**Kick-off: standard-size digital servo for sport model aircraft**

Model shops and kit makers are asking us for a stronger standard-size servo for the control surfaces of sport aircraft. We make small geared drives, and we plan for 50,000 a year.

**Performance**
- 0.71 N m and 0.14 s per 60° at 6 V. The full torque is needed for a second or two at a time.
- 0.15 N m held without a time limit.
- At least 40° of travel each way from neutral.
- Less than 1° of free play at the horn.
- A jammed surface must not burn the servo out, and a faulty signal must not wreck its position sensing.

**Supply and signal**
- 4.8 to 6 V from the receiver, with no more than 2 A at stall.
- Pulses of 1 to 2 ms at 50 Hz.
- The lead plugs on to three 0.64 mm square pins at 2.54 mm pitch.

**Fit**
- The tray opening is 41.5 x 20.5 mm. The fixing pattern is 49 x 10 mm, with standard grommets for 4.5 mm holes.
- From the underside of the mounting lugs: no more than 30 mm down and 23 mm up, horn and screw included.
- The shaft must take the horns that owners already have: 23 teeth, 5.9 mm across, M3 screw.
- The horn that we supply takes clevises for 1.5 mm holes. Its shortest lever is 8.5 mm or less, its longest 15 mm or more.
- Mass no more than 55 g.

**Environment**

Dry-weather flying, with vibration and dust. It need not be waterproof.

**Our own limits**

The finest gear tooth that we can cut is module 0.3. Assembly is by hand, without shims and without matching parts to each other.

The designer's answer:

**A ratio between 237 and 255**

I start with torque and speed, because together they nearly fix the drive. 0.14 s per 60° is 71.4 rpm. A brushed motor 17 mm across and 16 mm long gives 19,000 rpm unloaded at 6 V, and 4.5 mN m and 1.7 A at stall. That keeps me under 2 A.

If the train's drag takes 4% of the speed, the ratio may be at most 19,000 x 0.96 / 71.4 = 255. If bridge and lead take 3.5% of the torque and the greased gears pass on 69%, it must be at least 0.71 / (0.0045 x 0.965 x 0.69) = 237. I choose 10:50, 11:53, 10:38 and 12:33, which make 252.

Three meshes would save a gear, but each would need about 6.3:1. With our finest tooth, a 10-tooth pinion then wants a 63-tooth wheel, 18.9 mm across at the pitch line. Even a case that filled the 20.5 mm opening would leave only 18 mm between walls of 1.25 mm. The last mesh needs coarser teeth and would be worse still. So it is four meshes, with the largest wheel 17.2 mm over its teeth.

**Four gears on three lines**

Wheels this wide have about 1 mm or less to spare on each side, so every axis lies on the case's centre line. Gears 1 and 3 share one 2 mm pin. Gear 2 runs on a 1.5 mm pin, 9.6 mm away. The motor's axis is 9.0 mm away on the same side, so the outer pin would stand almost on the motor shaft. I put that pin on a hollow tower over the motor pinion and make the second wheel a hat that covers the tower. The tower is cut flat on one side, so that the first wheel meshes through the opening and can be dropped in past it.

The teeth get coarser toward the output: module 0.3, 0.3, 0.4 and 0.5. At the 0.76 N m stall torque the last mesh carries 0.76 / 0.00825 = 92 N on about 4.05 mm of full tooth. With a form factor near 0.35 the root stress is 92 / (4.05 x 0.5 x 0.35) = 130 MPa. That is too much for nylon. Free-cutting brass, which we can turn and hob quickly, yields near 300 MPa, but its fatigue limit is only about 140 MPa. Tooth flanks are the tighter limit: I estimate 660 MPa at 0.71 N m, thus 683 MPa at stall, against about 710 MPa that this brass stands. Low on the pinion's teeth, where the flanks curve more tightly and one pair of teeth still carries the whole load, it is about 7% higher: near 735 MPa at stall, which is over the limit. The last pair must therefore be made wider or of a harder alloy before release. Wear and root fatigue need a life test.

The first wheel runs fastest and its rim carries only 3 N, even at stall. It is nylon, moulded over its brass pinion, with thinned teeth to leave room for swelling. The other two compound gears are wheels of 7075-T6 aluminium pressed on brass pinions. In brass the two wheels would weigh 5.4 g instead of 1.8 g, and the servo would come to 57.3 g. The third wheel carries more than the second: 40 N at stall on 2.65 mm of full tooth. That makes 40 / (2.65 x 0.4 x 0.35) = 108 MPa at the root, and this alloy yields above 400 MPa. How it wears against brass is for the life test to show. Each pinion's own teeth, turned down, run on through the wheel as a key.

**Holding the output shaft**

The worst side load comes from a pushrod in the innermost horn hole: 0.76 / 0.0075 = 101 N, acting 7 mm above the upper bearing. With the bearings 8.6 mm apart, and the tooth force added, they see up to about 196 N above and 168 N below, depending on which side the rod pulls. With 170 N and 168 N together, plain bushes on the 6 mm shaft, at a friction of 0.15, would take (170 + 168) x 0.003 x 0.15 = 0.15 N m. Stall torque would fall to about 0.6 N m and miss the target. I therefore use two 6 x 10 x 2.5 ball bearings. The lower one sits inside the underside of the output gear, on a boss of the case, which saves its 2.5 mm of height.

The output gear and shaft are one piece of brass, with a rolled serration and a tapped end. The weakest shaft section is the 5.2 mm neck below the serration, hollow for the M3 thread. Twist gives 31 MPa there and bending 38 MPa, about 66 MPa combined. The neck's sharp corners can double that, which comes close to the brass's fatigue limit, so they must be given a radius.

**Knowing the angle**

A 5 k potentiometer hangs under the output shaft, so the loop measures the horn's own shaft and not the motor. A magnetic sensor would not wear, but it would need a second board under the gear, or a long shaft down to the main one. An acetal fork, pressed into the gear, springs on to the potentiometer's flats without play. A steel pin in the output gear meets ribs in the cover at ±90°. That is 180° of travel inside the potentiometer's 220°, so a bad signal cannot drive it past its end.

**Case, board and lead**

A tub and lid would need a separate deck for the gears, whose position error would add to the tooth centres. With three parts, the middle one has the deck moulded in and locates motor, pins, lower bearing and potentiometer in one tool. All three are injection moulded in PA6-GF30, which suits 50,000 a year. The main walls are about 1.1 mm, with 0.55° of draft, and the joints are stepped. Four 2 x 30 screws from below clamp the stack and form their threads in the gear cover. The pins are pressed into the middle case and slip into the cover with 0.01 mm of play, so they locate it more closely than the stepped rim with its 0.05 mm.

The board lies flat above the bottom cover, nipped between ribs and pillars, with the motor's tags soldered straight into it. The 300 mm lead has 24 AWG wires and weighs about 3.2 g; with 22 AWG it would weigh 4.5 g and leave no margin below 55 g. It has a soft strain relief moulded on, squeezed in the lower seam. The potentiometer's three wires are long enough to be soldered outside the case.

The horn is moulded in nylon, with four holes in each of its four arms. The potentiometer's clamp strap is stamped from stainless steel.

**Assembly and service**

Motor, potentiometer and board go in from below. Then the pins are pressed in from above, and gear 1, gear 2, the output gear and gear 3 drop in, greased as they go. The upper bearing and both covers follow, then the screws, label and horn. End play of 0.15 to 0.2 mm is built into the heights, so nothing is shimmed. With the horn off, four screws open the case again.

**Check against the brief**

- Torque: 0.0045 x 0.965 x 252 x 0.69 = 0.76 N m by calculation. At 4.8 V it drops to 0.60 N m. The margin of about 6% proves little, as the 69% is an estimate and the motor weakens as it warms. Samples are to be measured after two seconds at stall; below 0.71 N m they need a stronger motor.
- Speed: 72 rpm or 0.138 s per 60° by calculation, but not yet shown, as the 4% drag is assumed. The margin is about 1%, so a slow motor would miss it. The horn needs 71.4 x 252 / 0.96 = 18,743 rpm from the motor, so we accept only motors that reach 18,750 rpm unloaded at 6 V. If timed samples show more drag, that figure must rise.
- Steady hold: 0.45 A gives about 0.2 N m, with 0.7 W in the motor. The motor's temperature is to be tested.
- Jam: the board is to cut back to 0.45 A after 3 s. To be tested with the control program, which is still to be written.
- Faulty signal: the stops halt the output inside the potentiometer's range. Their strength when they are hit at full speed is to be tested.
- Travel: met by the mechanism, which allows 90° each way. The program is to command 45°.
- Free play: the last mesh alone gives about 0.2°. I estimate 0.6 to 0.8° in all, to be tested.
- Stall current: met, 1.7 A of the 2 A allowed. A reversal at full speed can briefly draw nearly twice the stall current.
- Plug: met; the lead ends in three sockets for 0.64 mm pins at 2.54 mm.
- Supply range and pulses: to be tested with the board and its program.
- Tray: met. The case is 41 x 20 mm for an opening of 41.5 x 20.5 mm, and the holes are 4.5 mm on 49 x 10. The soft strain relief stands out 3 mm, so the servo is tilted in with its lead end first.
- Height: met, 26 mm (of 30) below the lugs and 20.3 mm (of 23) above, to the top of the horn screw with the shaft's end play.
- Shaft: met, 23 teeth, 5.9 mm, M3.
- Horn: met, levers of 7.5 to 16.5 mm, where 8.5 to 15 mm is asked, and 1.5 mm holes.
- Mass: met by calculation. The pieces weigh 49.5 g, the 300 mm lead 3.2 g, and the board's components, the potentiometer's wires and the grease about 1 g: 53.7 g in all, specified as 54 g. The margin is small, so the first samples will be weighed.
- Environment: plain stepped joints and a close shaft hole, with no seals. Rain can get in. Dust and vibration are to be tested.
- Our limits: met. No tooth is finer than module 0.3, which makes the first mesh rather coarse for its speed, and nothing is shimmed or matched.
- Volume: the processes suit 50,000 a year. Not costed.

design.py (build123d, millimetres) builds the pieces and their assembly, and ends with product, the parts list, where each made piece names the folder of its shop programs. Its other words: bodies: what moves as one, the first standing still; joins: how the copies of a body hold; joints: a tree, each at 0 in the pose drawn; stops: copies that meet at the end of a range; couples: gears, screws, belts and cables; cables: drawn only; order: each copy with the way it comes from, and how far; show: about six seconds of the product at work; part_of: the larger machine; yearly: how many are made in a year; spec: the ratings, loads, sizes and flows of such a product; drives: what moves each axis; tools: tool points with their payload. Part 1 of 2:

FILE: design.py
"""Standard-size digital aircraft servo: 0.71 N m and 0.14 s per 60 degrees at 6 V, brass train with one nylon and two aluminium wheels."""

import functools
import math
from collections import namedtuple

from build123d import *


# Case; heights are measured from the base
LENGTH, WIDTH, HEIGHT = 41, 20, 39
CORNER_R = 1.0
LOW_SEAM_Z, SEAM_Z = 3.0, 24.3
SEAM_BREAK = 0.12
DRAFT = 0.55
WALL = 1.1
STEP_INSET, STEP_H, STEP_PLAY = 0.65, 0.7, 0.05  # stepped joints between the case parts
LIP_T, ROOT_R = 0.55, 0.4
ROOM_INSET = STEP_INSET + STEP_PLAY + LIP_T
SCREW_X, SCREW_Y = 18.1, 7.6  # case screws
CASE_SCREW_D, CASE_SCREW_L, CASE_HEAD_D, CASE_HEAD_H = 2, 30, 3.5, 0.9
CLEAR_D, PILOT_D, PILOT_END_Z = 2.2, 1.65, 31.6
POST_R, COVER_POST_R = 2.15, 2.0
CORNERS = [(i * SCREW_X, j * SCREW_Y) for i in (-1, 1) for j in (-1, 1)]

# Bottom cover
BEVEL, BASE_EDGE_R = 8, 0.3  # degrees that its sides lean in
NOTCH_R, NOTCH_H = 2.1, 1.0

# Mounting tabs: 49 x 10 pattern for standard servo grommets
TAB_SPAN, TAB_W, TAB_Z, TAB_T, TAB_R = 55, 17.6, 26, 2.4, 1.0
MOUNT_X, MOUNT_Y, MOUNT_D, FORK_W = 49, 10, 4.5, 2.6
RIB_W, RIB_TOP_Z = 2, 30.8

# Gear cover
WALL_ROWS = [(TAB_Z, 0), (29, 0.05), (32, 0.18), (34.5, 0.5), (37, 1.2)]  # height, and how far the sides lean in
LEDGE_Z, WALL_EDGE_R = 32.5, 0.25
WAVE = [(-19.5, LEDGE_Z), (-8, 33.8), (4, 35.9), (7.7, 36.3), (17.2, LEDGE_Z)]  # top of the side walls
WAVE_RADII = [10, 60, 20, 4, 3]
SHOULDER_Z = 36.2
SHOULDER_ROWS = [(32, -20.2, 20.1, 9.35, 0.8), (SHOULDER_Z, -20.0, 18.5, 8.55, 0.8)]  # height, from x, to x, half width, corner
NOSE_X, NOSE_ANGLE, NOSE_R = -20.0, 21, 14
PLINTH_Z = 37.2
PLINTH_ROWS = [(32.6, -17.1, 18.2, 8.35, 2.0), (PLINTH_Z, -15.5, 17.8, 7.65, 1.6)]
EDGE_R = 0.35
LABEL_X, LABEL_L, LABEL_W, LABEL_R, LABEL_T, LABEL_PLAY = -9.9, 8.8, 13.6, 1.1, 0.2, 0.1
PANEL_Z = 37.55
PANEL = [(-4.2, 4.9), (2.5, 7.0), (17.2, 7.0)]  # half of the raised panel round the shaft
PANEL_RADII = [0.4, 12, 5]
GROOVES, GROOVE_PITCH, GROOVE_W, GROOVE_DEPTH, GROOVE_END_R = 5, 1.8, 0.5, 0.25, 8.8
COLLAR_D, COLLAR_TOP_D, SHAFT_HOLE_D = 12.6, 11.2, 6.3
ROOF_Z, LOW_ROOF_Z = 36.0, 31.45  # undersides of plinth and ledge
CENTRE_BOSS_D, OUTER_BOSS_D, BOSS_RIB_T, BOSS_RIB_L = 4.4, 3.3, 0.9, 16  # seats of the gear pins
WHEEL_ROOM_D, WHEEL_ROOM_Z = 16, 34.75  # room for the third wheel
STOP_RIB_T, STOP_RIB_L, STOP_RIB_Y, STOP_RIB_Z = 1.3, 3.6, 7.1, 31.6
BUTTRESS_L, BUTTRESS_T, BUTTRESS_Y = 3.9, 1.0, 5.95

# Gear train, 252 : 1. Teeth, bores and end faces run in a plastic-safe synthetic grease.
# At 0.71 N m the roots of the last two meshes bear 110 to 140 MPa and their flanks at most about 660, under the 710 up to which this brass shakes down.
Gear = namedtuple("Gear", "module teeth shift tip_d thin")
MOTOR_PINION = Gear(0.3, 10, 0.4, 3.84, 0.02)
WHEEL_1 = Gear(0.3, 50, -0.4, 15.25, 0.07)  # thinner and shorter teeth, as nylon swells
PINION_1 = Gear(0.3, 11, 0.45, 4.15, 0.02)
WHEEL_2 = Gear(0.3, 53, -0.45, 16.2, 0.03)
PINION_2 = Gear(0.4, 10, 0.4, 5.1, 0.01)
WHEEL_3 = Gear(0.4, 38, -0.4, 15.6, 0.02)
PINION_3 = Gear(0.5, 12, 0.4, 7.4, 0.01)
OUTPUT_WHEEL = Gear(0.5, 33, -0.1, 17.2, 0.015)
PRESSURE_ANGLE = 20
OUTPUT_X, OUTPUT_CENTRES = 10.2, 11.4  # the last pair's shifts add up to 0.3 and spread its centres
CENTRE_X = OUTPUT_X - OUTPUT_CENTRES
OUTER_X = CENTRE_X - PINION_2.module * (PINION_2.teeth + WHEEL_3.teeth) / 2
MOTOR_X = CENTRE_X - MOTOR_PINION.module * (MOTOR_PINION.teeth + WHEEL_1.teeth) / 2
GEAR_2_TURN = 180 / PINION_2.teeth
GEAR_1_TURN = -GEAR_2_TURN * WHEEL_2.teeth / PINION_1.teeth
MOTOR_TURN = (180 - GEAR_1_TURN * WHEEL_1.teeth) / MOTOR_PINION.teeth
CENTRE_PIN_D, CENTRE_PIN_L, OUTER_PIN_D, OUTER_PIN_L = 2, 13.8, 1.5, 9.8  # DIN 5402-3 needles, which are never longer than this
PIN_PRESS, PIN_SLIP, BORE_PLAY = 0.015, 0.01, 0.02  # each pin is tight in the deck, snug in the cover and free in its gears
CENTRE_BORE, OUTER_BORE = CENTRE_PIN_D + BORE_PLAY, OUTER_PIN_D + BORE_PLAY
MOTOR_PINION_Z, MOTOR_PINION_L, MOTOR_PINION_PRESS = 22.6, 2.4, 0.02
GEAR_1_Z, WHEEL_1_T, PINION_1_L, KEY_1_D = 23.25, 1.4, 3.35, 3.6
GEAR_2_Z, WHEEL_2_T, PINION_2_L, KEY_2_D = 24.95, 1.4, 6.3, 4.3
DRUM_D, DRUM_H, DRUM_BORE, DRUM_DEPTH = 9.2, 5, 7.5, 3.2  # gear 2 is a hat over the motor tower
GEAR_3_Z, WHEEL_3_T, PINION_3_FACE, KEY_3_D = 26.65, 2.9, 4.85, 6.3
DISH_D, DISH_DEPTH = 12.5, 1.2  # the cover's pin boss reaches down into it
PINION_3_L = PINION_3_FACE + WHEEL_3_T - DISH_DEPTH
WHEEL_1_RELIEF = 0.06  # deeper roots, as nylon swells
KEY_PRESS, KEY_ROOT_PLAY = 0.03, 0.12  # each pinion's teeth run on through its wheel as a key
KEY_LEAD, TOOTH_LEAD, BORE_LEAD = 0.3, 0.3, 0.1  # lead-ins on keys, tooth ends and bores

# Output gear; heights from its underside
OUTPUT_Z, OUTPUT_FACE = 26.6, 4.4  # clear of the third wheel and the cover's ledge at full end play
HUB_D, HUB_TOP = 6.8, 8.6
BEARING_BORE, BEARING_D, BEARING_W, INNER_RING_D, OUTER_RING_BORE = 6, 10, 2.5, 7.1, 9.0  # MR106
SEAT_D, POCKET_D = BEARING_BORE - 0.005, BEARING_D - 0.01  # h6 and N7 on the output gear
BOSS_SEAT_D, COVER_POCKET_D, OUTPUT_END_PLAY = BEARING_BORE - 0.01, BEARING_D + 0.01, 0.2  # push fits in the case
RELIEF_D, RELIEF_H = 8.8, 0.3  # clears the inner rings
SPLINE_TEETH, SPLINE_D, SPLINE_ROOT_D, SPLINE_L, SPLINE_LAND = 23, 5.9, 5.3, 3, 0.1  # 23-tooth servo spline, a rolled V serration
NECK_D, NECK_L, SHAFT_TOP = 5.2, 1, 16.2
TAP_D, TAP_PITCH, TAP_DEPTH, TAP_DRILL_DEPTH = 3, 0.5, 6, 6.75  # M3
SLOT_W, SLOT_L, SLOT_DEPTH = 3.6, 5, 4.6  # takes the drive fork
GATE_POCKET_D, GATE_POCKET_DEPTH = 3, 0.5  # in the slot's floor, takes the stub of the fork's gate
SLOT_Z = BEARING_W + RELIEF_H
STOP_R, STOP_PIN_D, STOP_PIN_L, STOP_PIN_Z, STOP_PIN_PRESS = 6.3, 1.5, 6, 1.1, 0.02
TRAVEL = 90
LEAD_IN = 0.2
UPPER_BEARING_Z = OUTPUT_Z + HUB_TOP

# Drive fork: its jaws spring on to the potentiometer's flats, and give way to a shaft that is off centre
FORK_BASE_H, FORK_PRESS = 1.6, 0.06
JAW_W, JAW_SPAN, JAW_GRIP, JAW_ROOT_GAP = 2.5, 3.5, 0.08, 1.9  # about 3 N a jaw, which holds 7 mN m without play
JAW_MOUTH, JAW_LEAD, JAW_LAND = 2.5, 0.6, 0.4

# Middle case
DECK_Z, DECK_T = 21.1, 1.2  # underside
DECK_TOP = DECK_Z + DECK_T
TOWER_D, TOWER_FACE_X, TOWER_ROOF_Z = 7, 1.75, 25.3  # gear 1 drops past its flat face
END_PLAY = 0.05
TOWER_TOP = GEAR_2_Z + DRUM_DEPTH - END_PLAY
CENTRE_PIN_Z, OUTER_PIN_Z = 21.7, 26.1
OUTPUT_BOSS_D, OUTPUT_BOSS_TOP, DECK_RIB_T, GUSSET_TOP = 6.7, 29.0, 1.0, 26.2
POCKET_T, POCKET_Z, POCKET_PLAY = 0.9, 17.6, 0.1  # walls round motor and potentiometer
CLAMP_XS, CLAMP_T, CLAMP_Y, BOARD_NIP = (3, 13.5), 0.9, 7.7, 0.04  # ribs and pillars that clamp the board

# Motor: 19,000 rpm, 4.5 mN m and 1.7 A at stall, at 6 V
MOTOR_D, MOTOR_L, MOTOR_CAP_L, MOTOR_SHAFT_D = 17, 16, 2, 1.5
MOTOR_BOSS_D, MOTOR_BOSS_H, MOTOR_BOSS_PLAY = 5, 1.1, 0.03
MOTOR_SCREW_Y, MOTOR_SCREW_D, MOTOR_SCREW_L, MOTOR_SCREW_HOLE = 5.5, 1.6, 3, 1.8
MOTOR_TAG_Y, MOTOR_TAG_W, MOTOR_TAG_T, MOTOR_TAG_L = 6, 1.2, 0.3, 2

# Potentiometer, 5 k, and its retainer
POT_D, POT_H, POT_BUSH_D, POT_BUSH_H = 11, 4.5, 4, 2.5
POT_SHAFT_D, POT_SHAFT_L, POT_FLATS, POT_FLAT_L = 3, 11, 1.8, 3.2
POT_TONGUE_X, POT_TONGUE_W, POT_TONGUE_H = 7.4, 5.6, 3
POT_LUG_X, POT_LUG_L = 6.7, 2
POT_BACK_Z = DECK_Z - POT_H
RETAINER_X, RETAINER_W, RETAINER_T, RETAINER_HOLE, RETAINER_REACH = 2.3, 5, 0.8, 2.2, 8
RETAINER_BOSS_D, RETAINER_SCREW_L = 4.2, 6
RETAINER_TAIL, HEEL_X, HEEL_L, HEEL_W, HEEL_H = 0.9, -0.5, 1.0, 2.4, 0.2  # a strap clamp: it bridges from a heel to the potentiometer

# Board; its parts face the bottom cover
BOARD_Z, BOARD_T, BOARD_FROM, BOARD_TO, BOARD_W = 3.9, 1.0, -18.6, 17.8, 17
BOARD_NOTCH_R, BOARD_MOTOR_HOLE, TAG_HOLE = 2.6, 5.6, 1.5
WIRE_PITCH, LEAD_PAD_X, LEAD_HOLE, POT_PAD_X, POT_HOLE = 1.9, 14.6, 0.9, 11.6, 0.7
BOARD_TOP = BOARD_Z + BOARD_T

# Lead, strain relief and plug
WIRE_D = 1.4
LEAD_WEB, POT_WIRE_D, POT_LOOP_X = 1.1, 0.8, 2.5
LEAD_WAY = [(30, -1.1, 1.9), (52, -2.6, 1.3)]
BOOT_NECK_W, BOOT_H, BOOT_FLANGE_W, BOOT_FLANGE_T, BOOT_TIP_W, BOOT_L = 6.6, 3.2, 8.2, 1, 6.4, 3
BOOT_SQUEEZE = 0.4  # by the seam, and by the board on its two pads
BOOT_PAD_L, BOOT_PAD_W = 2.2, 1.3
PLUG_AT, PLUG_L, PLUG_W, PLUG_T, PLUG_KEY, PLUG_PITCH = (66, -3.4), 14, 7.9, 2.6, 0.6, 2.54  # 300 mm lead drawn short
CONTACT_L, CONTACT_W, HEADER_PIN = 11, 1.7, 0.64  # socket for a 2.54 mm receiver header

# Horn; heights from the underside of its hub
HORN_Z, HORN_TURN = 39.6, 42
HORN_HUB_D, HORN_H, ARM_T, ARM_EDGE_R = 9, 4.9, 2.2, 0.4
ARM_R, ARM_ROOT_W, ARM_TAPER_R, ARM_TIP_W, ARM_TIP_R, ARM_KNEE_R, ARM_ROOT_R = 19.4, 8.3, 8, 4.3, 2.3, 12, 2.4
HORN_HOLES, HORN_HOLE_R, HORN_HOLE_PITCH, HORN_HOLE_D = 4, 7.5, 3, 1.5
CROWN_D, CROWN_H, HEAD_RECESS_D = 7.1, 0.4, 5.9
CROWN_RIBS, CROWN_RIB_T, CROWN_RECESS_D, CROWN_RECESS_DEPTH = 8, 0.7, 8.8, 0.4
HORN_PRESS = 0.08  # on the spline, more than nylon swells
HORN_SOCKET = OUTPUT_Z + SHAFT_TOP - HORN_Z
HORN_WEB, HORN_BORE, HORN_SCREW_L = 0.9, 3.2, 6
HORN_SCREW_TURN = 20

UP = (Align.CENTER, Align.CENTER, Align.MIN)
DOWN = (Align.CENTER, Align.CENTER, Align.MAX)
SLOPE = math.tan(math.radians(DRAFT))


def slab(z, x0, x1, half, corner):
    """A level rounded rectangle, centred in y."""
    with BuildSketch(Plane.XY.offset(z)) as sketch:
        with Locations(((x0 + x1) / 2, 0)):
            RectangleRounded(x1 - x0, 2 * half, corner)
    return sketch.sketch


def plan(z, inset=0.0):
    """The case's outline, set in all round."""
    return slab(z, inset - LENGTH / 2, LENGTH / 2 - inset, WIDTH / 2 - inset, max(CORNER_R - inset, 0.4))


def corner_pads(z, radius):
    """Four pads, round about the case screws and open toward the corners."""
    with BuildSketch(Plane.XY.offset(z)) as sketch:
        for x, y in CORNERS:
            with Locations((x + math.copysign(5 - radius, x), y + math.copysign(5 - radius, y))):
                RectangleRounded(10, 10, radius)
    return sketch.sketch


def room_plan(z, inset, post_r):
    """The inside of the case between its corner posts."""
    with BuildSketch() as sketch:
        add(plan(0, inset))
        add(corner_pads(0, post_r), mode=Mode.SUBTRACT)
        fillet(sketch.vertices().filter_by(lambda v: abs(v.X) > LENGTH / 2 - inset - 0.01 or abs(v.Y) > WIDTH / 2 - inset - 0.01), ROOT_R + 0.2)
    return Pos(0, 0, z) * sketch.sketch


def room(mouth, floor, inset, post_r, floor_r=ROOT_R):
    """A drafted hollow of the case, rounded at its floor."""
    lean = SLOPE * abs(floor - mouth)
    with BuildPart() as hollow:
        loft([room_plan(mouth, inset, post_r), room_plan(floor, inset + lean, post_r + lean)], ruled=True)
        if floor_r:
            fillet(hollow.faces().sort_by(Axis.Z)[-1 if floor > mouth else 0].edges(), floor_r)
    return hollow.part


def half_section(*points):
    """The half section of a round piece from (diameter, z) points."""
    with BuildSketch(Plane.XZ) as sketch:
        with BuildLine():
            Polyline([(d / 2, z) for d, z in points], close=True)
        make_face()
    return sketch.sketch


def peg(d, z0, z1):
    """A drafted pin, d across at z0 and narrowing toward z1."""
    return Solid.make_cone(d / 2, d / 2 - SLOPE * abs(z1 - z0), abs(z1 - z0), Plane((0, 0, z0), z_dir=(0, 0, z1 - z0)))


def fin(x, y, length, width, z0, z1):
    """A drafted rib, full size at z0 and narrowing toward z1."""
    faces = [Face.make_rect(length - less, width - less, Plane((x, y, z))) for z, less in ((z0, 0), (z1, 2 * SLOPE * abs(z1 - z0)))]
    return Solid.make_loft([face.outer_wire() for face in faces], ruled=True)


def polar(radius, angle):
    return Vector(radius * math.cos(angle), radius * math.sin(angle))


def root_d(gear):
    return gear.module * (gear.teeth - 2.5 + 2 * gear.shift)


def toothed(gear, z=0.0, tip_d=None, root_play=0.0):
    """The outline of an involute gear, with a tooth on +x."""
    angle, pitch_r = math.radians(PRESSURE_ANGLE), gear.module * gear.teeth / 2
    base_r, tip_r = pitch_r * math.cos(angle), (tip_d or gear.tip_d) / 2
    root_r = root_d(gear) / 2 + root_play
    foot_r = max(base_r, root_r + 0.25 * gear.module)
    thickness = gear.module * (math.pi / 2 + 2 * gear.shift * math.tan(angle)) - gear.thin

    def half(radius):
        roll = math.acos(min(1, base_r / radius))
        return thickness / (2 * pitch_r) + math.tan(angle) - angle - math.tan(roll) + roll

    edges, step = [], 2 * math.pi / gear.teeth
    for middle in (k * step for k in range(gear.teeth)):
        for side in (-1, 1):
            edges.append(Edge.make_three_point_arc(*(polar(r, middle + side * half(r)) for r in (foot_r, (foot_r + tip_r) / 2, tip_r))))
        edges.append(Edge.make_three_point_arc(*(polar(tip_r, middle + side * half(tip_r)) for side in (-1, 0, 1))))
        edges.append(Edge.make_three_point_arc(polar(foot_r, middle + half(foot_r)), polar(root_r, middle + step / 2), polar(foot_r, middle + step - half(foot_r))))
    return Pos(0, 0, z) * Face(Wire(edges))


def keyway(pinion, key_d, z=0.0):
    """The toothed hole that a pinion's turned-down end is pressed into."""
    return toothed(pinion._replace(thin=pinion.thin + KEY_PRESS / 2), z, key_d - KEY_PRESS, KEY_ROOT_PLAY)


def spline(z, press=0.0):
    """The outline of the output's V serration, smaller across by press."""
    pitch, land = 2 * math.pi / SPLINE_TEETH, SPLINE_LAND / SPLINE_D
    tooth = [(SPLINE_ROOT_D, -land), (SPLINE_ROOT_D, land), (SPLINE_D, pitch / 2 - land), (SPLINE_D, pitch / 2 + land)]
    with BuildSketch(Plane.XY.offset(z)) as sketch:
        Polygon(*[polar((d - press) / 2, k * pitch + angle) for k in range(SPLINE_TEETH) for d, angle in tooth], align=None)
    return sketch.sketch


def pin_seat(d, mouth, floor):
    """A blind seat for a gear pin, with its lead-in."""
    with BuildPart() as seat:
        revolve(half_section((0, mouth), (d + 2 * LEAD_IN, mouth), (d, mouth + math.copysign(LEAD_IN, floor - mouth)), (d, floor), (0, floor)), Axis.Z)
    return seat.part


def shoulder(wall=0.0):
    """The middle tier of the gear cover, with its sloping nose; with a wall, the room inside it."""
    slope = math.tan(math.radians(NOSE_ANGLE))
    top, foot_z = SHOULDER_Z - wall, LEDGE_Z - wall / math.cos(math.radians(NOSE_ANGLE))
    knee_x = NOSE_X + (top - foot_z) / slope
    with BuildPart() as tier:
        loft([slab(z - wall, x0 + wall, x1 - 1.4 * wall, half - 1.1 * wall, corner) for z, x0, x1, half, corner in SHOULDER_ROWS], ruled=True)
        with BuildSketch(Plane.XZ) as nose:
            Polygon((NOSE_X - 1, foot_z - slope), (knee_x, top), (0, top), (0, HEIGHT), (NOSE_X - 1, HEIGHT), align=None)
            fillet(nose.vertices().sort_by_distance((knee_x, top, 0))[0], NOSE_R - wall)
        extrude(amount=WIDTH, both=True, mode=Mode.SUBTRACT)
        if not wall:
            fillet(tier.edges().filter_by(lambda e: min(v.Z for v in e.vertices()) > LEDGE_Z - 0.2 and abs((e % 0.5).Z) < 0.6 and abs(e.center().Y) + max(e.center().X - 10, 0) > 5), EDGE_R)
    return tier.part


@functools.cache
def cover_skin():
    """The outside of the gear cover as one solid."""
    with BuildPart() as skin:
        # Walls, whose sides rise in a wave to a crest beside the shaft
        loft([slab(z, SLOPE * (z - TAB_Z) - LENGTH / 2, LENGTH / 2 - SLOPE * (z - TAB_Z), WIDTH / 2 - lean, CORNER_R) for z, lean in WALL_ROWS])
        with BuildSketch(Plane.XZ) as wave:
            Polygon((-LENGTH, LEDGE_Z), *WAVE, (LENGTH, LEDGE_Z), (LENGTH, HEIGHT), (-LENGTH, HEIGHT), align=None)
            for (x, z), radius in zip(WAVE, WAVE_RADII):
                fillet(wave.vertices().sort_by_distance((x, z, 0))[0], radius)
        extrude(amount=WIDTH, both=True, mode=Mode.SUBTRACT)
        top_edges = skin.edges().filter_by(lambda e: min(v.Z for v in e.vertices()) > LEDGE_Z - 0.1)
        fillet(top_edges.filter_by(lambda e: abs(e.center().Y) > WIDTH / 4 or abs(e.center().X) > LENGTH / 2 - 0.2), WALL_EDGE_R)
        extrude(plan(SEAM_Z), TAB_Z - SEAM_Z)
        add(shoulder())
        # Plinth with the label's recess
        with BuildPart():
            loft([slab(*row) for row in PLINTH_ROWS], ruled=True)
            fillet(faces().sort_by(Axis.Z)[-1].edges(), EDGE_R)
        extrude(label_outline(PLINTH_Z - LABEL_T, LABEL_PLAY), LABEL_T, mode=Mode.SUBTRACT)
        # Raised panel, its grooves, and the collar round the shaft
        with BuildSketch(Plane.XY.offset(PLINTH_Z)) as panel:
            Polygon(*[(x, -y) for x, y in PANEL], *PANEL[::-1], align=None)
            for (x, y), radius in zip(PANEL, PANEL_RADII):
                fillet([panel.vertices().sort_by_distance((x, side * y, 0))[0] for side in (-1, 1)], radius)
        extrude(amount=PANEL_Z - PLINTH_Z)
        with BuildSketch(Plane.XY.offset(PANEL_Z)):
            with Locations((PANEL[0][0] + 0.5, 0)), GridLocations(0, GROOVE_PITCH, 1, GROOVES):
                Rectangle(GROOVE_END_R, GROOVE_W, align=(Align.MIN, Align.CENTER))
            with Locations((OUTPUT_X, 0)):
                Circle(GROOVE_END_R, mode=Mode.SUBTRACT)
        extrude(amount=-GROOVE_DEPTH, mode=Mode.SUBTRACT)
        with Locations((OUTPUT_X, 0, PANEL_Z)):
            Cone(COLLAR_D / 2, COLLAR_TOP_D / 2, HEIGHT - PANEL_Z, align=UP)
        fillet(skin.edges().group_by(Axis.Z)[-1], EDGE_R)
        # Forked tabs, each braced by a rib
        with BuildSketch(Plane.XY.offset(TAB_Z)):
            RectangleRounded(TAB_SPAN, TAB_W, TAB_R)
            with GridLocations(MOUNT_X, MOUNT_Y, 2, 2):
                Circle(MOUNT_D / 2, mode=Mode.SUBTRACT)
            with GridLocations(TAB_SPAN, MOUNT_Y, 2, 2):
                Rectangle(TAB_SPAN - MOUNT_X, FORK_W, mode=Mode.SUBTRACT)
        extrude(amount=TAB_T, taper=1)
        with Locations((0, 0, TAB_Z + TAB_T)), GridLocations(MOUNT_X, MOUNT_Y, 2, 2):
            Cone(MOUNT_D / 2 - 0.1, MOUNT_D / 2 + 0.25, 0.35, align=DOWN, mode=Mode.SUBTRACT)
        with BuildSketch(Plane.XZ):
            root, tip = LENGTH / 2 - 0.1, TAB_SPAN / 2 - 0.2
            Polygon((-tip, TAB_Z + TAB_T), (tip, TAB_Z + TAB_T), (root, RIB_TOP_Z), (-root, RIB_TOP_Z), align=None)
        extrude(amount=RIB_W / 2, both=True)
    return skin.part


def label_outline(z, play=0.0):
    return slab(z, LABEL_X - LABEL_L / 2 - play, LABEL_X + LABEL_L / 2 + play, LABEL_W / 2 + play, LABEL_R + play)


def cover_room():
    """The room for the gears inside the cover."""
    with BuildPart() as hollow:
        add(shoulder(WALL))
        (z0, x0, _, half0, corner), (z1, x1, _, half1, _) = PLINTH_ROWS
        loft([slab(z0 - WALL, x0 + WALL, OUTPUT_X - 3, half0 - WALL, corner - WALL), slab(ROOF_Z, x1 + WALL + 0.3, OUTPUT_X - 3.1, half1 - WALL, corner - WALL)], ruled=True)
        with Locations((OUTPUT_X, 0)):
            add(peg(BEARING_D + 2 * WALL + 0.3, ROOF_Z + 0.1, SHOULDER_Z - WALL), mode=Mode.SUBTRACT)
        extrude(corner_pads(ROOF_Z, COVER_POST_R + 0.3), ROOF_Z - LOW_ROOF_Z + 1, dir=(0, 0, -1), taper=1, mode=Mode.SUBTRACT)
        add(room(SEAM_Z + STEP_H, LOW_ROOF_Z, WALL + 0.05, COVER_POST_R, 0))
        wheel_room = half_section((0, TAB_Z), (WHEEL_ROOM_D + 0.2, TAB_Z), (WHEEL_ROOM_D, WHEEL_ROOM_Z - 0.25), (WHEEL_ROOM_D - 0.5, WHEEL_ROOM_Z), (0, WHEEL_ROOM_Z))
        revolve(Pos(CENTRE_X, 0) * wheel_room, Axis((CENTRE_X, 0, 0), (0, 0, 1)))
    return hollow.part


def make_gear_cover():
    with BuildPart() as cover:
        add(cover_skin())
        add(cover_room(), mode=Mode.SUBTRACT)
        extrude(plan(SEAM_Z, STEP_INSET), STEP_H, mode=Mode.SUBTRACT)
        # Seats for the gear pins; ribs tie the centre one to the sides
        add(fin(CENTRE_X, 0, BOSS_RIB_T, BOSS_RIB_L, ROOF_Z + 0.1, WHEEL_ROOM_Z + 0.1))
        for x, boss_d, pin_d, gear_top, pin_top in ((CENTRE_X, CENTRE_BOSS_D, CENTRE_PIN_D, GEAR_3_Z + PINION_3_L, CENTRE_PIN_Z + CENTRE_PIN_L),
                                                    (OUTER_X, OUTER_BOSS_D, OUTER_PIN_D, GEAR_2_Z + DRUM_DEPTH + PINION_2_L, OUTER_PIN_Z + OUTER_PIN_L)):
            with Locations((x, 0)):
                add(peg(boss_d, ROOF_Z, gear_top + 2 * END_PLAY))
                add(pin_seat(pin_d + PIN_SLIP, gear_top + 2 * END_PLAY, pin_top + 2 * END_PLAY), mode=Mode.SUBTRACT)
        # Ribs that the stop pin meets, each with a buttress behind it
        rib_x = OUTPUT_X - (STOP_PIN_D + STOP_RIB_T) / 2 + 0.02
        for side in (-1, 1):
            add(fin(rib_x, side * STOP_RIB_Y, STOP_RIB_T, STOP_RIB_L, SHOULDER_Z - WALL + 0.1, STOP_RIB_Z))
            add(fin(rib_x - BUTTRESS_L / 2, side * BUTTRESS_Y, BUTTRESS_L, BUTTRESS_T, ROOF_Z + 0.1, STOP_RIB_Z))
        # Pocket for the upper bearing
        mouth, floor = SHOULDER_Z - WALL, UPPER_BEARING_Z + BEARING_W + OUTPUT_END_PLAY
        pocket = half_section((0, mouth), (COVER_POCKET_D + 0.6, mouth), (COVER_POCKET_D, mouth + 0.3), (COVER_POCKET_D, floor), (RELIEF_D, floor),
                              (RELIEF_D - 0.4, floor + 0.2), (SHAFT_HOLE_D, floor + 0.2), (SHAFT_HOLE_D, HEIGHT), (0, HEIGHT))
        revolve(Pos(OUTPUT_X, 0) * pocket, Axis((OUTPUT_X, 0, 0), (0, 0, 1)), mode=Mode.SUBTRACT)
        # Pilot holes for the case screws
        with Locations(*CORNERS):
            add(peg(PILOT_D, SEAM_Z + STEP_H, PILOT_END_Z), mode=Mode.SUBTRACT)
        with Locations(*[(x, y, SEAM_Z + STEP_H) for x, y in CORNERS]):
            Cone(CLEAR_D / 2, CLEAR_D / 2 - 0.4, 0.4, align=UP, mode=Mode.SUBTRACT)
    return cover.part


def lead_notch():
    """The window that the strain relief lies in, half in each case part."""
    height = BOOT_H - BOOT_SQUEEZE
    return Solid.make_box(3, BOOT_NECK_W, height, Plane((LENGTH / 2 - 2.5, -BOOT_NECK_W / 2, LOW_SEAM_Z - height / 2)))


def motor_core():
    """The bore through the deck and up into the tower; it centres the motor's boss."""
    return Pos(MOTOR_X, 0) * peg(MOTOR_BOSS_D + MOTOR_BOSS_PLAY, DECK_Z, TOWER_ROOF_Z)


def pot_core():
    """The bore through the output boss; it centres the potentiometer's bush."""
    return Pos(OUTPUT_X, 0) * peg(POT_BUSH_D + 0.1, DECK_Z, OUTPUT_BOSS_TOP)


def screw_core(end):
    """Half of a screw passage in the middle case, from one end to its waist."""
    waist = (LOW_SEAM_Z + SEAM_Z) / 2 + STEP_H
    return peg(CLEAR_D + 2 * SLOPE * abs(end - waist), end, waist)


def bottom_screw_core():
    return peg(CLEAR_D + 0.15, LOW_SEAM_Z + STEP_H, NOTCH_H)


def retainer_core():
    """The pilot hole for the retainer's screw, through its boss and the deck."""
    return Pos(RETAINER_X, 0) * peg(PILOT_D, POT_BACK_Z, DECK_TOP)


def gusset(reach):
    """A drafted rib on the deck, along x from the output axis into the wall, that rises toward the boss."""
    with BuildPart() as rib:
        for z, length in ((DECK_TOP, reach), (SEAM_Z, reach), (GUSSET_TOP, BEARING_BORE / 2)):
            with BuildSketch(Plane.XY.offset(z)):
                Rectangle(length, DECK_RIB_T - 2 * SLOPE * (z - DECK_TOP), align=(Align.MIN, Align.CENTER))
        loft(ruled=True)
    return rib.part


def make_middle_case():
    with BuildPart() as case:
        extrude(plan(LOW_SEAM_Z), SEAM_Z - LOW_SEAM_Z, taper=DRAFT)
        chamfer(case.edges().group_by(Axis.Z)[0] + case.edges().group_by(Axis.Z)[-1], SEAM_BREAK)
        # Stepped joints, gear tray and the room under the deck
        extrude(plan(SEAM_Z, STEP_INSET + STEP_PLAY), STEP_H)
        add(room(SEAM_Z + STEP_H, DECK_TOP, ROOM_INSET, POST_R), mode=Mode.SUBTRACT)
        extrude(plan(LOW_SEAM_Z, STEP_INSET), STEP_H, mode=Mode.SUBTRACT)
        add(room(LOW_SEAM_Z + STEP_H, DECK_Z, WALL, POST_R), mode=Mode.SUBTRACT)
        add(lead_notch(), mode=Mode.SUBTRACT)
        # Screw passages, cored from both ends
        with Locations(*CORNERS):
            add([screw_core(LOW_SEAM_Z + STEP_H), screw_core(SEAM_Z + STEP_H)], mode=Mode.SUBTRACT)
        # Tower that carries the outer pin over the motor pinion, open toward gear 1
        with BuildPart():
            with Locations((OUTER_X, 0)):
                add(peg(TOWER_D, DECK_TOP, TOWER_TOP))
            split(bisect_by=Plane((OUTER_X + TOWER_FACE_X, 0, TOWER_ROOF_Z), z_dir=(1, 0, SLOPE)), keep=Keep.BOTTOM)
        add(motor_core(), mode=Mode.SUBTRACT)
        with Locations(*[(MOTOR_X, side * MOTOR_SCREW_Y, DECK_Z) for side in (-1, 1)]):
            Cylinder(MOTOR_SCREW_HOLE / 2, DECK_T, align=UP, mode=Mode.SUBTRACT)
        # Seats for the gear pins
        with Locations((CENTRE_X, 0)):
            add(peg(CENTRE_BOSS_D, DECK_TOP, GEAR_1_Z - END_PLAY))
            add(pin_seat(CENTRE_PIN_D - PIN_PRESS, GEAR_1_Z - END_PLAY, CENTRE_PIN_Z), mode=Mode.SUBTRACT)
        with Locations((OUTER_X, 0)):
            add(pin_seat(OUTER_PIN_D - PIN_PRESS, TOWER_TOP, OUTER_PIN_Z), mode=Mode.SUBTRACT)
        # Ribbed boss for the lower bearing
        boss = half_section((0, DECK_TOP), (OUTPUT_BOSS_D, DECK_TOP), (OUTPUT_BOSS_D - 0.1, OUTPUT_Z), (BOSS_SEAT_D, OUTPUT_Z),
                            (BOSS_SEAT_D, OUTPUT_BOSS_TOP - 0.3), (BOSS_SEAT_D - 0.4, OUTPUT_BOSS_TOP), (0, OUTPUT_BOSS_TOP))
        revolve(Pos(OUTPUT_X, 0) * boss, Axis((OUTPUT_X, 0, 0), (0, 0, 1)))
        for turn, wall in ((-90, WIDTH / 2), (0, LENGTH / 2 - OUTPUT_X), (90, WIDTH / 2)):
            add(Location((OUTPUT_X, 0, 0), (0, 0, turn)) * gusset(wall - 1))
        add(pot_core(), mode=Mode.SUBTRACT)
        # Motor cradle, keyed pocket for the potentiometer and the retainer's heel and boss
        for x, d, keep in ((MOTOR_X, MOTOR_D, fin(MOTOR_X + 10, 0, 10, 11, DECK_Z, POCKET_Z)), (OUTPUT_X, POT_D, None)):
            bore = d + 2 * POCKET_PLAY
            with BuildPart():
                ring = half_section((bore, DECK_Z), (bore + 2 * POCKET_T + 0.1, DECK_Z), (bore + 2 * POCKET_T, POCKET_Z), (bore + 0.1, POCKET_Z))
                revolve(Pos(x, 0) * ring, Axis((x, 0, 0), (0, 0, 1)))
                if keep:
                    add(keep, mode=Mode.INTERSECT)
                else:
                    add(fin(x + POT_D / 2, 0, 4, POT_TONGUE_W + 2 * POCKET_PLAY, POCKET_Z, DECK_Z), mode=Mode.SUBTRACT)
        add(fin(HEEL_X + HEEL_L / 2, 0, 2 * HEEL_L + 0.3, HEEL_W + 0.3, DECK_Z, POT_BACK_Z + HEEL_H))
        add(fin(HEEL_X, 0, HEEL_L, HEEL_W, POT_BACK_Z + HEEL_H, POT_BACK_Z))
        with Locations((RETAINER_X, 0)):
            add(peg(RETAINER_BOSS_D, DECK_Z, POT_BACK_Z + HEEL_H))
        add(retainer_core(), mode=Mode.SUBTRACT)
        # Ribs that the board lies against
        for x in CLAMP_XS:
            for side in (-1, 1):
                add(fin(x, side * (CLAMP_Y + 0.7), CLAMP_T + 0.25, 1.7, DECK_Z, BOARD_TOP))
    return case.part


def make_bottom_cover():
    with BuildPart() as cover:
        loft([plan(0, LOW_SEAM_Z * math.tan(math.radians(BEVEL))), plan(LOW_SEAM_Z)], ruled=True)
        fillet(cover.edges().group_by(Axis.Z)[0], BASE_EDGE_R)
        extrude(corner_pads(0, NOTCH_R), NOTCH_H, mode=Mode.SUBTRACT)
        # Lip, room, screw holes and the pillars under the board
        extrude(plan(LOW_SEAM_Z, STEP_INSET + STEP_PLAY), STEP_H)
        add(room(LOW_SEAM_Z + STEP_H, WALL, ROOM_INSET, NOTCH_R + 0.9), mode=Mode.SUBTRACT)
        add(lead_notch(), mode=Mode.SUBTRACT)
        with Locations(*CORNERS):
            add(bottom_screw_core(), mode=Mode.SUBTRACT)
        for x in CLAMP_XS:
            for side in (-1, 1):
                add(fin(x, side * (CLAMP_Y + 0.55), CLAMP_T, 1.15, WALL, BOARD_Z + BOARD_NIP))
    return cover.part


def make_label():
    with BuildPart() as label:
        with BuildSketch():
            RectangleRounded(LABEL_L, LABEL_W, LABEL_R)
        extrude(amount=LABEL_T)
    return label.part


def make_horn():
    with BuildPart() as horn:
        with BuildSketch(Plane.XY.offset(HORN_H - ARM_T)) as arms:
            side = [(0, ARM_ROOT_W / 2), (ARM_TAPER_R, ARM_ROOT_W / 2), (ARM_R, ARM_TIP_W / 2)]
            with PolarLocations(0, 4):
                Polygon(*[(x, -y) for x, y in side], *side[::-1], align=None)
            for radius, at in ((ARM_TIP_R, math.hypot(*side[2])), (ARM_KNEE_R, math.hypot(*side[1])), (ARM_ROOT_R, ARM_ROOT_W / math.sqrt(2))):
                fillet(arms.vertices().filter_by(lambda v: abs(math.hypot(v.X, v.Y) - at) < 0.01), radius)
        extrude(amount=ARM_T, taper=1)
        fillet(horn.edges().group_by(Axis.Z)[0] + horn.edges().group_by(Axis.Z)[-1], ARM_EDGE_R)
        floor = HORN_H - CROWN_RECESS_DEPTH
        Cone(HORN_HUB_D / 2 - 0.1, HORN_HUB_D / 2, HORN_H - ARM_T, align=UP)
        chamfer(horn.edges().group_by(Axis.Z)[0], 0.3)
        # Crown round the screw's head, braced by ribs across a ring-shaped recess
        with Locations((0, 0, HORN_H)):
            Hole(CROWN_RECESS_D / 2, CROWN_RECESS_DEPTH)
        with Locations((0, 0, floor)):
            Cylinder(CROWN_D / 2, CROWN_RECESS_DEPTH + CROWN_H, align=UP)
        with BuildPart(mode=Mode.PRIVATE) as rib:
            with BuildSketch(Plane.XZ):
                Polygon((0, floor), (CROWN_RECESS_D / 2 + 0.1, floor), (CROWN_RECESS_D / 2 + 0.1, HORN_H), (CROWN_D / 2 - 0.1, HORN_H + CROWN_H), (0, HORN_H + CROWN_H), align=None)
            extrude(amount=CROWN_RIB_T / 2, both=True)
        with PolarLocations(0, CROWN_RIBS):
            add(rib.part)
        # Serrated socket with its lead-in
        extrude(spline(0, HORN_PRESS), HORN_SOCKET, dir=(0, 0, 1), mode=Mode.SUBTRACT)
        Cone(SPLINE_D / 2 + 0.1, SPLINE_ROOT_D / 2 - 0.1, 0.5, align=UP, mode=Mode.SUBTRACT)
        with Locations((0, 0, HORN_H + CROWN_H)):
            CounterBoreHole(HORN_BORE / 2, HEAD_RECESS_D / 2, HORN_H + CROWN_H - HORN_SOCKET - HORN_WEB)
        for k in range(HORN_HOLES):
            with PolarLocations(HORN_HOLE_R + k * HORN_HOLE_PITCH, 4):
                Hole(HORN_HOLE_D / 2)
    return horn.part


def pinion_blank(gear, length, key_d=None, key_l=0.0, key_lead=KEY_LEAD):
    """The turned outside of a pinion as (diameter, distance) points, from its key end to its free end, where the teeth are bevelled down to a plain face."""
    face_d = round(root_d(gear) + 0.05, 2)
    if not key_d:
        start = [(face_d, 0), (gear.tip_d, TOOTH_LEAD)]
    else:
        start = [*([(face_d, 0)] if key_lead else []), (key_d, key_lead), (key_d, key_l), (gear.tip_d, key_l)]
    return [*start, (gear.tip_d, length - TOOTH_LEAD), (face_d, length)]


MOTOR_PINION_BLANK = pinion_blank(MOTOR_PINION, MOTOR_PINION_L)
PINION_1_BLANK = pinion_blank(PINION_1, PINION_1_L, KEY_1_D, WHEEL_1_T, 0)
PINION_2_BLANK = pinion_blank(PINION_2, PINION_2_L, KEY_2_D, DRUM_H - DRUM_DEPTH)
PINION_3_BLANK = pinion_blank(PINION_3, PINION_3_L, KEY_3_D, WHEEL_3_T - DISH_DEPTH)


def hobbed_pinion(gear, blank, bore, key_up=False):
    """A pinion: its teeth, trimmed to the turned blank, and a bore with a lead-in at each end."""
    length = blank[-1][1]
    outside = [(d, length - z if key_up else z) for d, z in blank]
    with BuildPart() as pinion:
        extrude(toothed(gear), length, dir=(0, 0, 1))
        revolve(half_section((0, outside[0][1]), *outside, (0, outside[-1][1])), Axis.Z, mode=Mode.INTERSECT)
        mouth = bore + 2 * BORE_LEAD
        revolve(half_section((0, 0), (mouth, 0), (bore, BORE_LEAD), (bore, length - BORE_LEAD), (mouth, length), (0, length)), Axis.Z, mode=Mode.SUBTRACT)
    return pinion.part


def make_motor_pinion():
    return hobbed_pinion(MOTOR_PINION, MOTOR_PINION_BLANK, MOTOR_SHAFT_D - MOTOR_PINION_PRESS)


def make_first_pinion():
    return hobbed_pinion(PINION_1, PINION_1_BLANK, CENTRE_BORE)


def make_second_pinion():
    return hobbed_pinion(PINION_2, PINION_2_BLANK, OUTER_BORE)


def make_third_pinion():
    return hobbed_pinion(PINION_3, PINION_3_BLANK, CENTRE_BORE, key_up=True)


def make_first_wheel():
    with BuildPart() as wheel:
        extrude(toothed(WHEEL_1, root_play=-WHEEL_1_RELIEF), WHEEL_1_T, dir=(0, 0, 1))
        extrude(toothed(PINION_1, 0, KEY_1_D), WHEEL_1_T, dir=(0, 0, 1), mode=Mode.SUBTRACT)
    return wheel.part


def key_mouth(key_d):
    """The diameter of the countersink that centres a key in its wheel."""
    return key_d + 0.1


def make_second_wheel():
    mouth_r = key_mouth(KEY_2_D) / 2
    with BuildPart() as wheel:
        extrude(toothed(WHEEL_2), WHEEL_2_T, dir=(0, 0, 1))
        Cylinder(DRUM_D / 2, DRUM_H, align=UP)
        chamfer(wheel.edges().group_by(Axis.Z)[-1], LEAD_IN)
        Cylinder(DRUM_BORE / 2, DRUM_DEPTH, align=UP, mode=Mode.SUBTRACT)
        extrude(keyway(PINION_2, KEY_2_D), DRUM_H, dir=(0, 0, 1), mode=Mode.SUBTRACT)
        with Locations((0, 0, DRUM_H)):
            Cone(mouth_r - 1, mouth_r, 1, align=DOWN, mode=Mode.SUBTRACT)
    return wheel.part


def make_third_wheel():
    mouth_r = key_mouth(KEY_3_D) / 2
    with BuildPart() as wheel:
        extrude(toothed(WHEEL_3), WHEEL_3_T, dir=(0, 0, 1))
        with Locations((0, 0, WHEEL_3_T)):
            Cylinder(DISH_D / 2, DISH_DEPTH, align=DOWN, mode=Mode.SUBTRACT)
        extrude(keyway(PINION_3, KEY_3_D), WHEEL_3_T, dir=(0, 0, 1), mode=Mode.SUBTRACT)
        Cone(mouth_r, mouth_r - 1, 1, align=UP, mode=Mode.SUBTRACT)
    return wheel.part


def make_output_gear():
    seat_top, spline_z = HUB_TOP + BEARING_W, SHAFT_TOP - SPLINE_L
    core_d, drilled = TAP_D - TAP_PITCH, SHAFT_TOP - TAP_DRILL_DEPTH
    with BuildPart() as gear:
        extrude(toothed(OUTPUT_WHEEL), OUTPUT_FACE, dir=(0, 0, 1))
        revolve(half_section((0, OUTPUT_FACE), (HUB_D, OUTPUT_FACE), (HUB_D, HUB_TOP), (SEAT_D, HUB_TOP), (SEAT_D, seat_top), (SPLINE_D, seat_top + LEAD_IN),
                             (SPLINE_D, spline_z - NECK_L), (NECK_D, spline_z - NECK_L), (NECK_D, spline_z), (0, spline_z)), Axis.Z)
        extrude(Rot(0, 0, HORN_TURN) * spline(spline_z), SPLINE_L, dir=(0, 0, 1))
        revolve(half_section((NECK_D, SHAFT_TOP), (NECK_D + 2, SHAFT_TOP), (NECK_D + 2, SHAFT_TOP - 1)), Axis.Z, mode=Mode.SUBTRACT)
        # Tapped hole for the horn screw
        revolve(half_section((0, SHAFT_TOP), (TAP_D, SHAFT_TOP), (TAP_D, SHAFT_TOP - TAP_DEPTH), (core_d, SHAFT_TOP - TAP_DEPTH), (core_d, drilled), (0, drilled - 0.3 * core_d)), Axis.Z, mode=Mode.SUBTRACT)
        # Pocket for the lower bearing, slot for the drive fork, hole for the stop pin
        revolve(half_section((0, 0), (POCKET_D + 2 * LEAD_IN, 0), (POCKET_D, LEAD_IN), (POCKET_D, BEARING_W), (RELIEF_D, BEARING_W), (RELIEF_D, SLOT_Z), (0, SLOT_Z)), Axis.Z, mode=Mode.SUBTRACT)
        with BuildSketch(Plane.XY.offset(SLOT_Z)):
            SlotOverall(SLOT_L, SLOT_W, rotation=90)
        extrude(amount=SLOT_DEPTH, mode=Mode.SUBTRACT)
        with Locations((0, 0, SLOT_Z + SLOT_DEPTH)):
            Cylinder(GATE_POCKET_D / 2, GATE_POCKET_DEPTH, align=UP, mode=Mode.SUBTRACT)
        chamfer(gear.edges().filter_by_position(Axis.Z, SLOT_Z - 0.01, SLOT_Z + 0.01).filter_by(lambda e: abs((e @ 0).X) < SLOT_L / 2), KEY_LEAD)
        with Locations((STOP_R, 0)):
            Hole((STOP_PIN_D - STOP_PIN_PRESS) / 2)
    return gear.part


def make_drive_fork():
    jaw_h, grip = SLOT_DEPTH - FORK_BASE_H, POT_FLATS - JAW_GRIP
    jaw = [(JAW_MOUTH, 0), (JAW_SPAN, 0), (JAW_SPAN, jaw_h), (JAW_ROOT_GAP, jaw_h), (grip, JAW_LEAD + JAW_LAND), (grip, JAW_LEAD)]
    with BuildPart() as fork:
        with BuildSketch(Plane.XY.offset(jaw_h)):
            SlotOverall(SLOT_L + FORK_PRESS, SLOT_W + FORK_PRESS, rotation=90)
        extrude(amount=FORK_BASE_H)
        chamfer(fork.edges().group_by(Axis.Z)[-1], KEY_LEAD)
        with BuildSketch(Plane.YZ):
            Polygon(*[(w / 2, z) for w, z in jaw], align=None)
            mirror(about=Plane.YZ)
        extrude(amount=JAW_W / 2, both=True)
    return fork.part


def make_retainer():
    with BuildPart() as retainer:
        with BuildSketch():
            SlotCenterPoint(((RETAINER_REACH - RETAINER_TAIL) / 2, 0), (RETAINER_REACH, 0), RETAINER_W)
            Circle(RETAINER_HOLE / 2, mode=Mode.SUBTRACT)
        extrude(amount=RETAINER_T)
    return retainer.part


def board_outline():
    with BuildSketch() as sketch:
        add(slab(0, BOARD_FROM, BOARD_TO, BOARD_W / 2, 1))
        add(corner_pads(0, BOARD_NOTCH_R), mode=Mode.SUBTRACT)
        with Locations((MOTOR_X, 0)):
            Circle(BOARD_MOTOR_HOLE / 2, mode=Mode.SUBTRACT)
    return sketch.sketch


def make_board():
    with BuildPart() as board:
        extrude(board_outline(), BOARD_T)
        with Locations((MOTOR_X, 0)), GridLocations(0, 2 * MOTOR_TAG_Y, 1, 2):
            Hole(TAG_HOLE / 2)
        for x, d in ((LEAD_PAD_X, LEAD_HOLE), (POT_PAD_X, POT_HOLE)):
            with Locations((x, 0)), GridLocations(0, WIRE_PITCH, 1, 3):
                Hole(d / 2)
    return board.part


def lead_section(x):
    """The flat lead: three wires joined by webs."""
    with BuildSketch(Plane.YZ.offset(x)) as sketch:
        Rectangle(2 * WIRE_D, LEAD_WEB)
        with GridLocations(WIRE_D, 0, 3, 1):
            Circle(WIRE_D / 2)
    return sketch.sketch


def make_strain_relief():
    """Moulded on to the lead, and bonded to its PVC. Its flange lies behind the case wall; two pads press the board against its ribs."""
    inner = -ROOM_INSET - BOOT_FLANGE_T
    side = [(inner, BOOT_FLANGE_W), (-ROOM_INSET, BOOT_FLANGE_W), (-ROOM_INSET, BOOT_NECK_W), (0, BOOT_NECK_W), (0, BOOT_FLANGE_W), (0.8, BOOT_FLANGE_W), (BOOT_L, BOOT_TIP_W)]
    with BuildPart() as boot:
        with BuildSketch():
            Polygon(*[(x, -w / 2) for x, w in side], *[(x, w / 2) for x, w in side[::-1]], align=None)
        extrude(amount=BOOT_H / 2, both=True)
        with Locations((inner - BOOT_PAD_L / 2, 0, WALL - LOW_SEAM_Z)), GridLocations(0, BOOT_FLANGE_W - BOOT_PAD_W, 1, 2):
            Box(BOOT_PAD_L, BOOT_PAD_W, BOARD_Z - WALL + BOOT_SQUEEZE, align=UP)
        extrude(lead_section(inner), BOOT_L - inner, dir=(1, 0, 0), mode=Mode.SUBTRACT)
    return boot.part


def make_motor():
    with BuildPart() as motor:
        Cylinder(MOTOR_D / 2, MOTOR_L - MOTOR_CAP_L, align=DOWN)
        fillet(motor.edges().group_by(Axis.Z)[-1], 0.7)
        Cylinder(MOTOR_D / 2 - 0.3, MOTOR_L, align=DOWN)
        Cylinder(MOTOR_BOSS_D / 2, MOTOR_BOSS_H, align=UP)
        chamfer(motor.edges().group_by(Axis.Z)[-1], 0.3)
        with Locations((0, 0, -MOTOR_L)):
            Cylinder(MOTOR_BOSS_D / 2, MOTOR_BOSS_H, align=DOWN)
            with GridLocations(0, 2 * MOTOR_TAG_Y, 1, 2):
                Box(MOTOR_TAG_W, MOTOR_TAG_T, MOTOR_TAG_L, align=DOWN)
        with Locations((0, 0, MOTOR_BOSS_H)):
            Hole(MOTOR_SHAFT_D / 2 + 0.02, MOTOR_L)
        with GridLocations(0, 2 * MOTOR_SCREW_Y, 1, 2):
            Hole(MOTOR_SCREW_D / 2, MOTOR_SCREW_L)
    return motor.part


def make_motor_shaft():
    top, foot = MOTOR_PINION_Z + MOTOR_PINION_L - DECK_Z, MOTOR_BOSS_H - MOTOR_L + END_PLAY
    with BuildPart() as shaft:
        with Locations((0, 0, top)):
            Cylinder(MOTOR_SHAFT_D / 2, top - foot, align=DOWN)
        chamfer(shaft.edges().group_by(Axis.Z)[-1], 0.1)
    return shaft.part


def make_potentiometer():
    with BuildPart() as pot:
        Cylinder(POT_D / 2, POT_H, align=DOWN)
        Cylinder(POT_BUSH_D / 2, POT_BUSH_H, align=UP)
        chamfer(pot.edges().group_by(Axis.Z)[-1], LEAD_IN)
        with Locations((0, 0, -POT_H)):
            Box(POT_TONGUE_X, POT_TONGUE_W, POT_TONGUE_H, align=(Align.MIN, Align.CENTER, Align.MIN))
        with Locations((POT_LUG_X, 0, -POT_H)), GridLocations(0, WIRE_PITCH, 1, 3):
            Box(0.3, 1, POT_LUG_L, align=DOWN)
        with Locations((0, 0, POT_BUSH_H)):
            Hole(POT_SHAFT_D / 2 + 0.02, POT_BUSH_H + 3)
    return pot.part

def make_potentiometer_shaft():
    with BuildPart() as shaft:
        with Locations((0, 0, POT_SHAFT_L)):
            Cylinder(POT_SHAFT_D / 2, POT_SHAFT_L + 3 - END_PLAY, align=DOWN)
            with GridLocations(0, POT_FLATS + 1, 1, 2):
                Box(POT_SHAFT_D, 1, POT_FLAT_L, align=DOWN, mode=Mode.SUBTRACT)
        chamfer(shaft.edges().group_by(Axis.Z)[-1], KEY_LEAD)
    return shaft.part


def make_inner_ring():
    with BuildPart() as ring:
        Cylinder(INNER_RING_D / 2, BEARING_W, align=UP)
        Hole(BEARING_BORE / 2)
        chamfer(ring.edges().filter_by(GeomType.CIRCLE).group_by(SortBy.RADIUS)[0], 0.1)
    return ring.part


def make_outer_ring():
    with BuildPart() as ring:
        Cylinder(BEARING_D / 2, BEARING_W, align=UP)
        chamfer(ring.edges().filter_by(GeomType.CIRCLE), 0.1)
        with Locations((0, 0, 0), (0, 0, BEARING_W)):
            Cylinder(OUTER_RING_BORE / 2, 0.4, mode=Mode.SUBTRACT)
        Hole(INNER_RING_D / 2 + 0.03)
    return ring.part


def dowel(d, length):
    with BuildPart() as pin:
        Cylinder(d / 2, length, align=UP)
        chamfer(pin.edges().filter_by(GeomType.CIRCLE), 0.15)
    return pin.part


def make_centre_pin():
    return dowel(CENTRE_PIN_D, CENTRE_PIN_L)


def make_outer_pin():
    return dowel(OUTER_PIN_D, OUTER_PIN_L)


def make_stop_pin():
    return dowel(STOP_PIN_D, STOP_PIN_L)


def pan_screw(d, length, head_d, head_h):
    """A pan head screw with a cross recess; the head bears on z = 0."""
    rim, depth = 0.5 * head_h, 0.7 * head_h
    with BuildPart() as screw:
        with BuildSketch(Plane.XZ):
            with BuildLine():
                Polyline((0, head_h), (0, -length), (0.38 * d, -length), (d / 2, 0.12 * d - length), (d / 2, 0), (head_d / 2, 0), (head_d / 2, rim))
                TangentArc((0, head_h), (head_d / 2, rim), tangent=(1, 0))
            make_face()
        revolve(axis=Axis.Z)
        for plane in (Plane.XZ, Plane.YZ):
            with BuildSketch(plane):
                Polygon((-0.1 * head_d, head_h - depth), (0.1 * head_d, head_h - depth), (0.29 * head_d, head_h), (-0.29 * head_d, head_h), align=None)
            extrude(amount=0.06 * head_d, both=True, mode=Mode.SUBTRACT)
    return screw.part


def make_horn_screw():
    return pan_screw(TAP_D, HORN_SCREW_L, 5.6, 2.4)


def make_motor_screw():
    return pan_screw(MOTOR_SCREW_D, MOTOR_SCREW_L, 3.2, 1.3)


def make_case_screw():
    return pan_screw(CASE_SCREW_D, CASE_SCREW_L, CASE_HEAD_D, CASE_HEAD_H)


def make_retainer_screw():
    return pan_screw(CASE_SCREW_D, RETAINER_SCREW_L, 3.8, 1.6)


def make_plug():
    with BuildPart() as plug:
        Box(PLUG_L, PLUG_W, PLUG_T, align=(Align.MIN, Align.CENTER, Align.CENTER))
        chamfer(plug.edges().filter_by(Axis.X).group_by(Axis.Z)[0], PLUG_KEY)
        with GridLocations(0, PLUG_PITCH, 1, 3):
            Box(PLUG_L - 1, CONTACT_W, CONTACT_W, align=(Align.MIN, Align.CENTER, Align.CENTER), mode=Mode.SUBTRACT)
            Box(PLUG_L, 1, 1, align=(Align.MIN, Align.CENTER, Align.CENTER), mode=Mode.SUBTRACT)
        with Locations((PLUG_L / 2, 0, 0)), GridLocations(0, PLUG_PITCH, 1, 3):
            Box(3, 1.3, PLUG_T, align=UP, mode=Mode.SUBTRACT)
    return plug.part


def make_contact():
    with BuildPart() as contact:
        Box(CONTACT_L, CONTACT_W, CONTACT_W, align=(Align.MAX, Align.CENTER, Align.CENTER))
        Box(CONTACT_L / 2, HEADER_PIN, HEADER_PIN, align=(Align.MAX, Align.CENTER, Align.CENTER), mode=Mode.SUBTRACT)
    return contact.part


if __name__ == "__main__":
    inner_ring, outer_ring = make_inner_ring(), make_outer_ring()
    case_screw, motor_screw, contact = make_case_screw(), make_motor_screw(), make_contact()
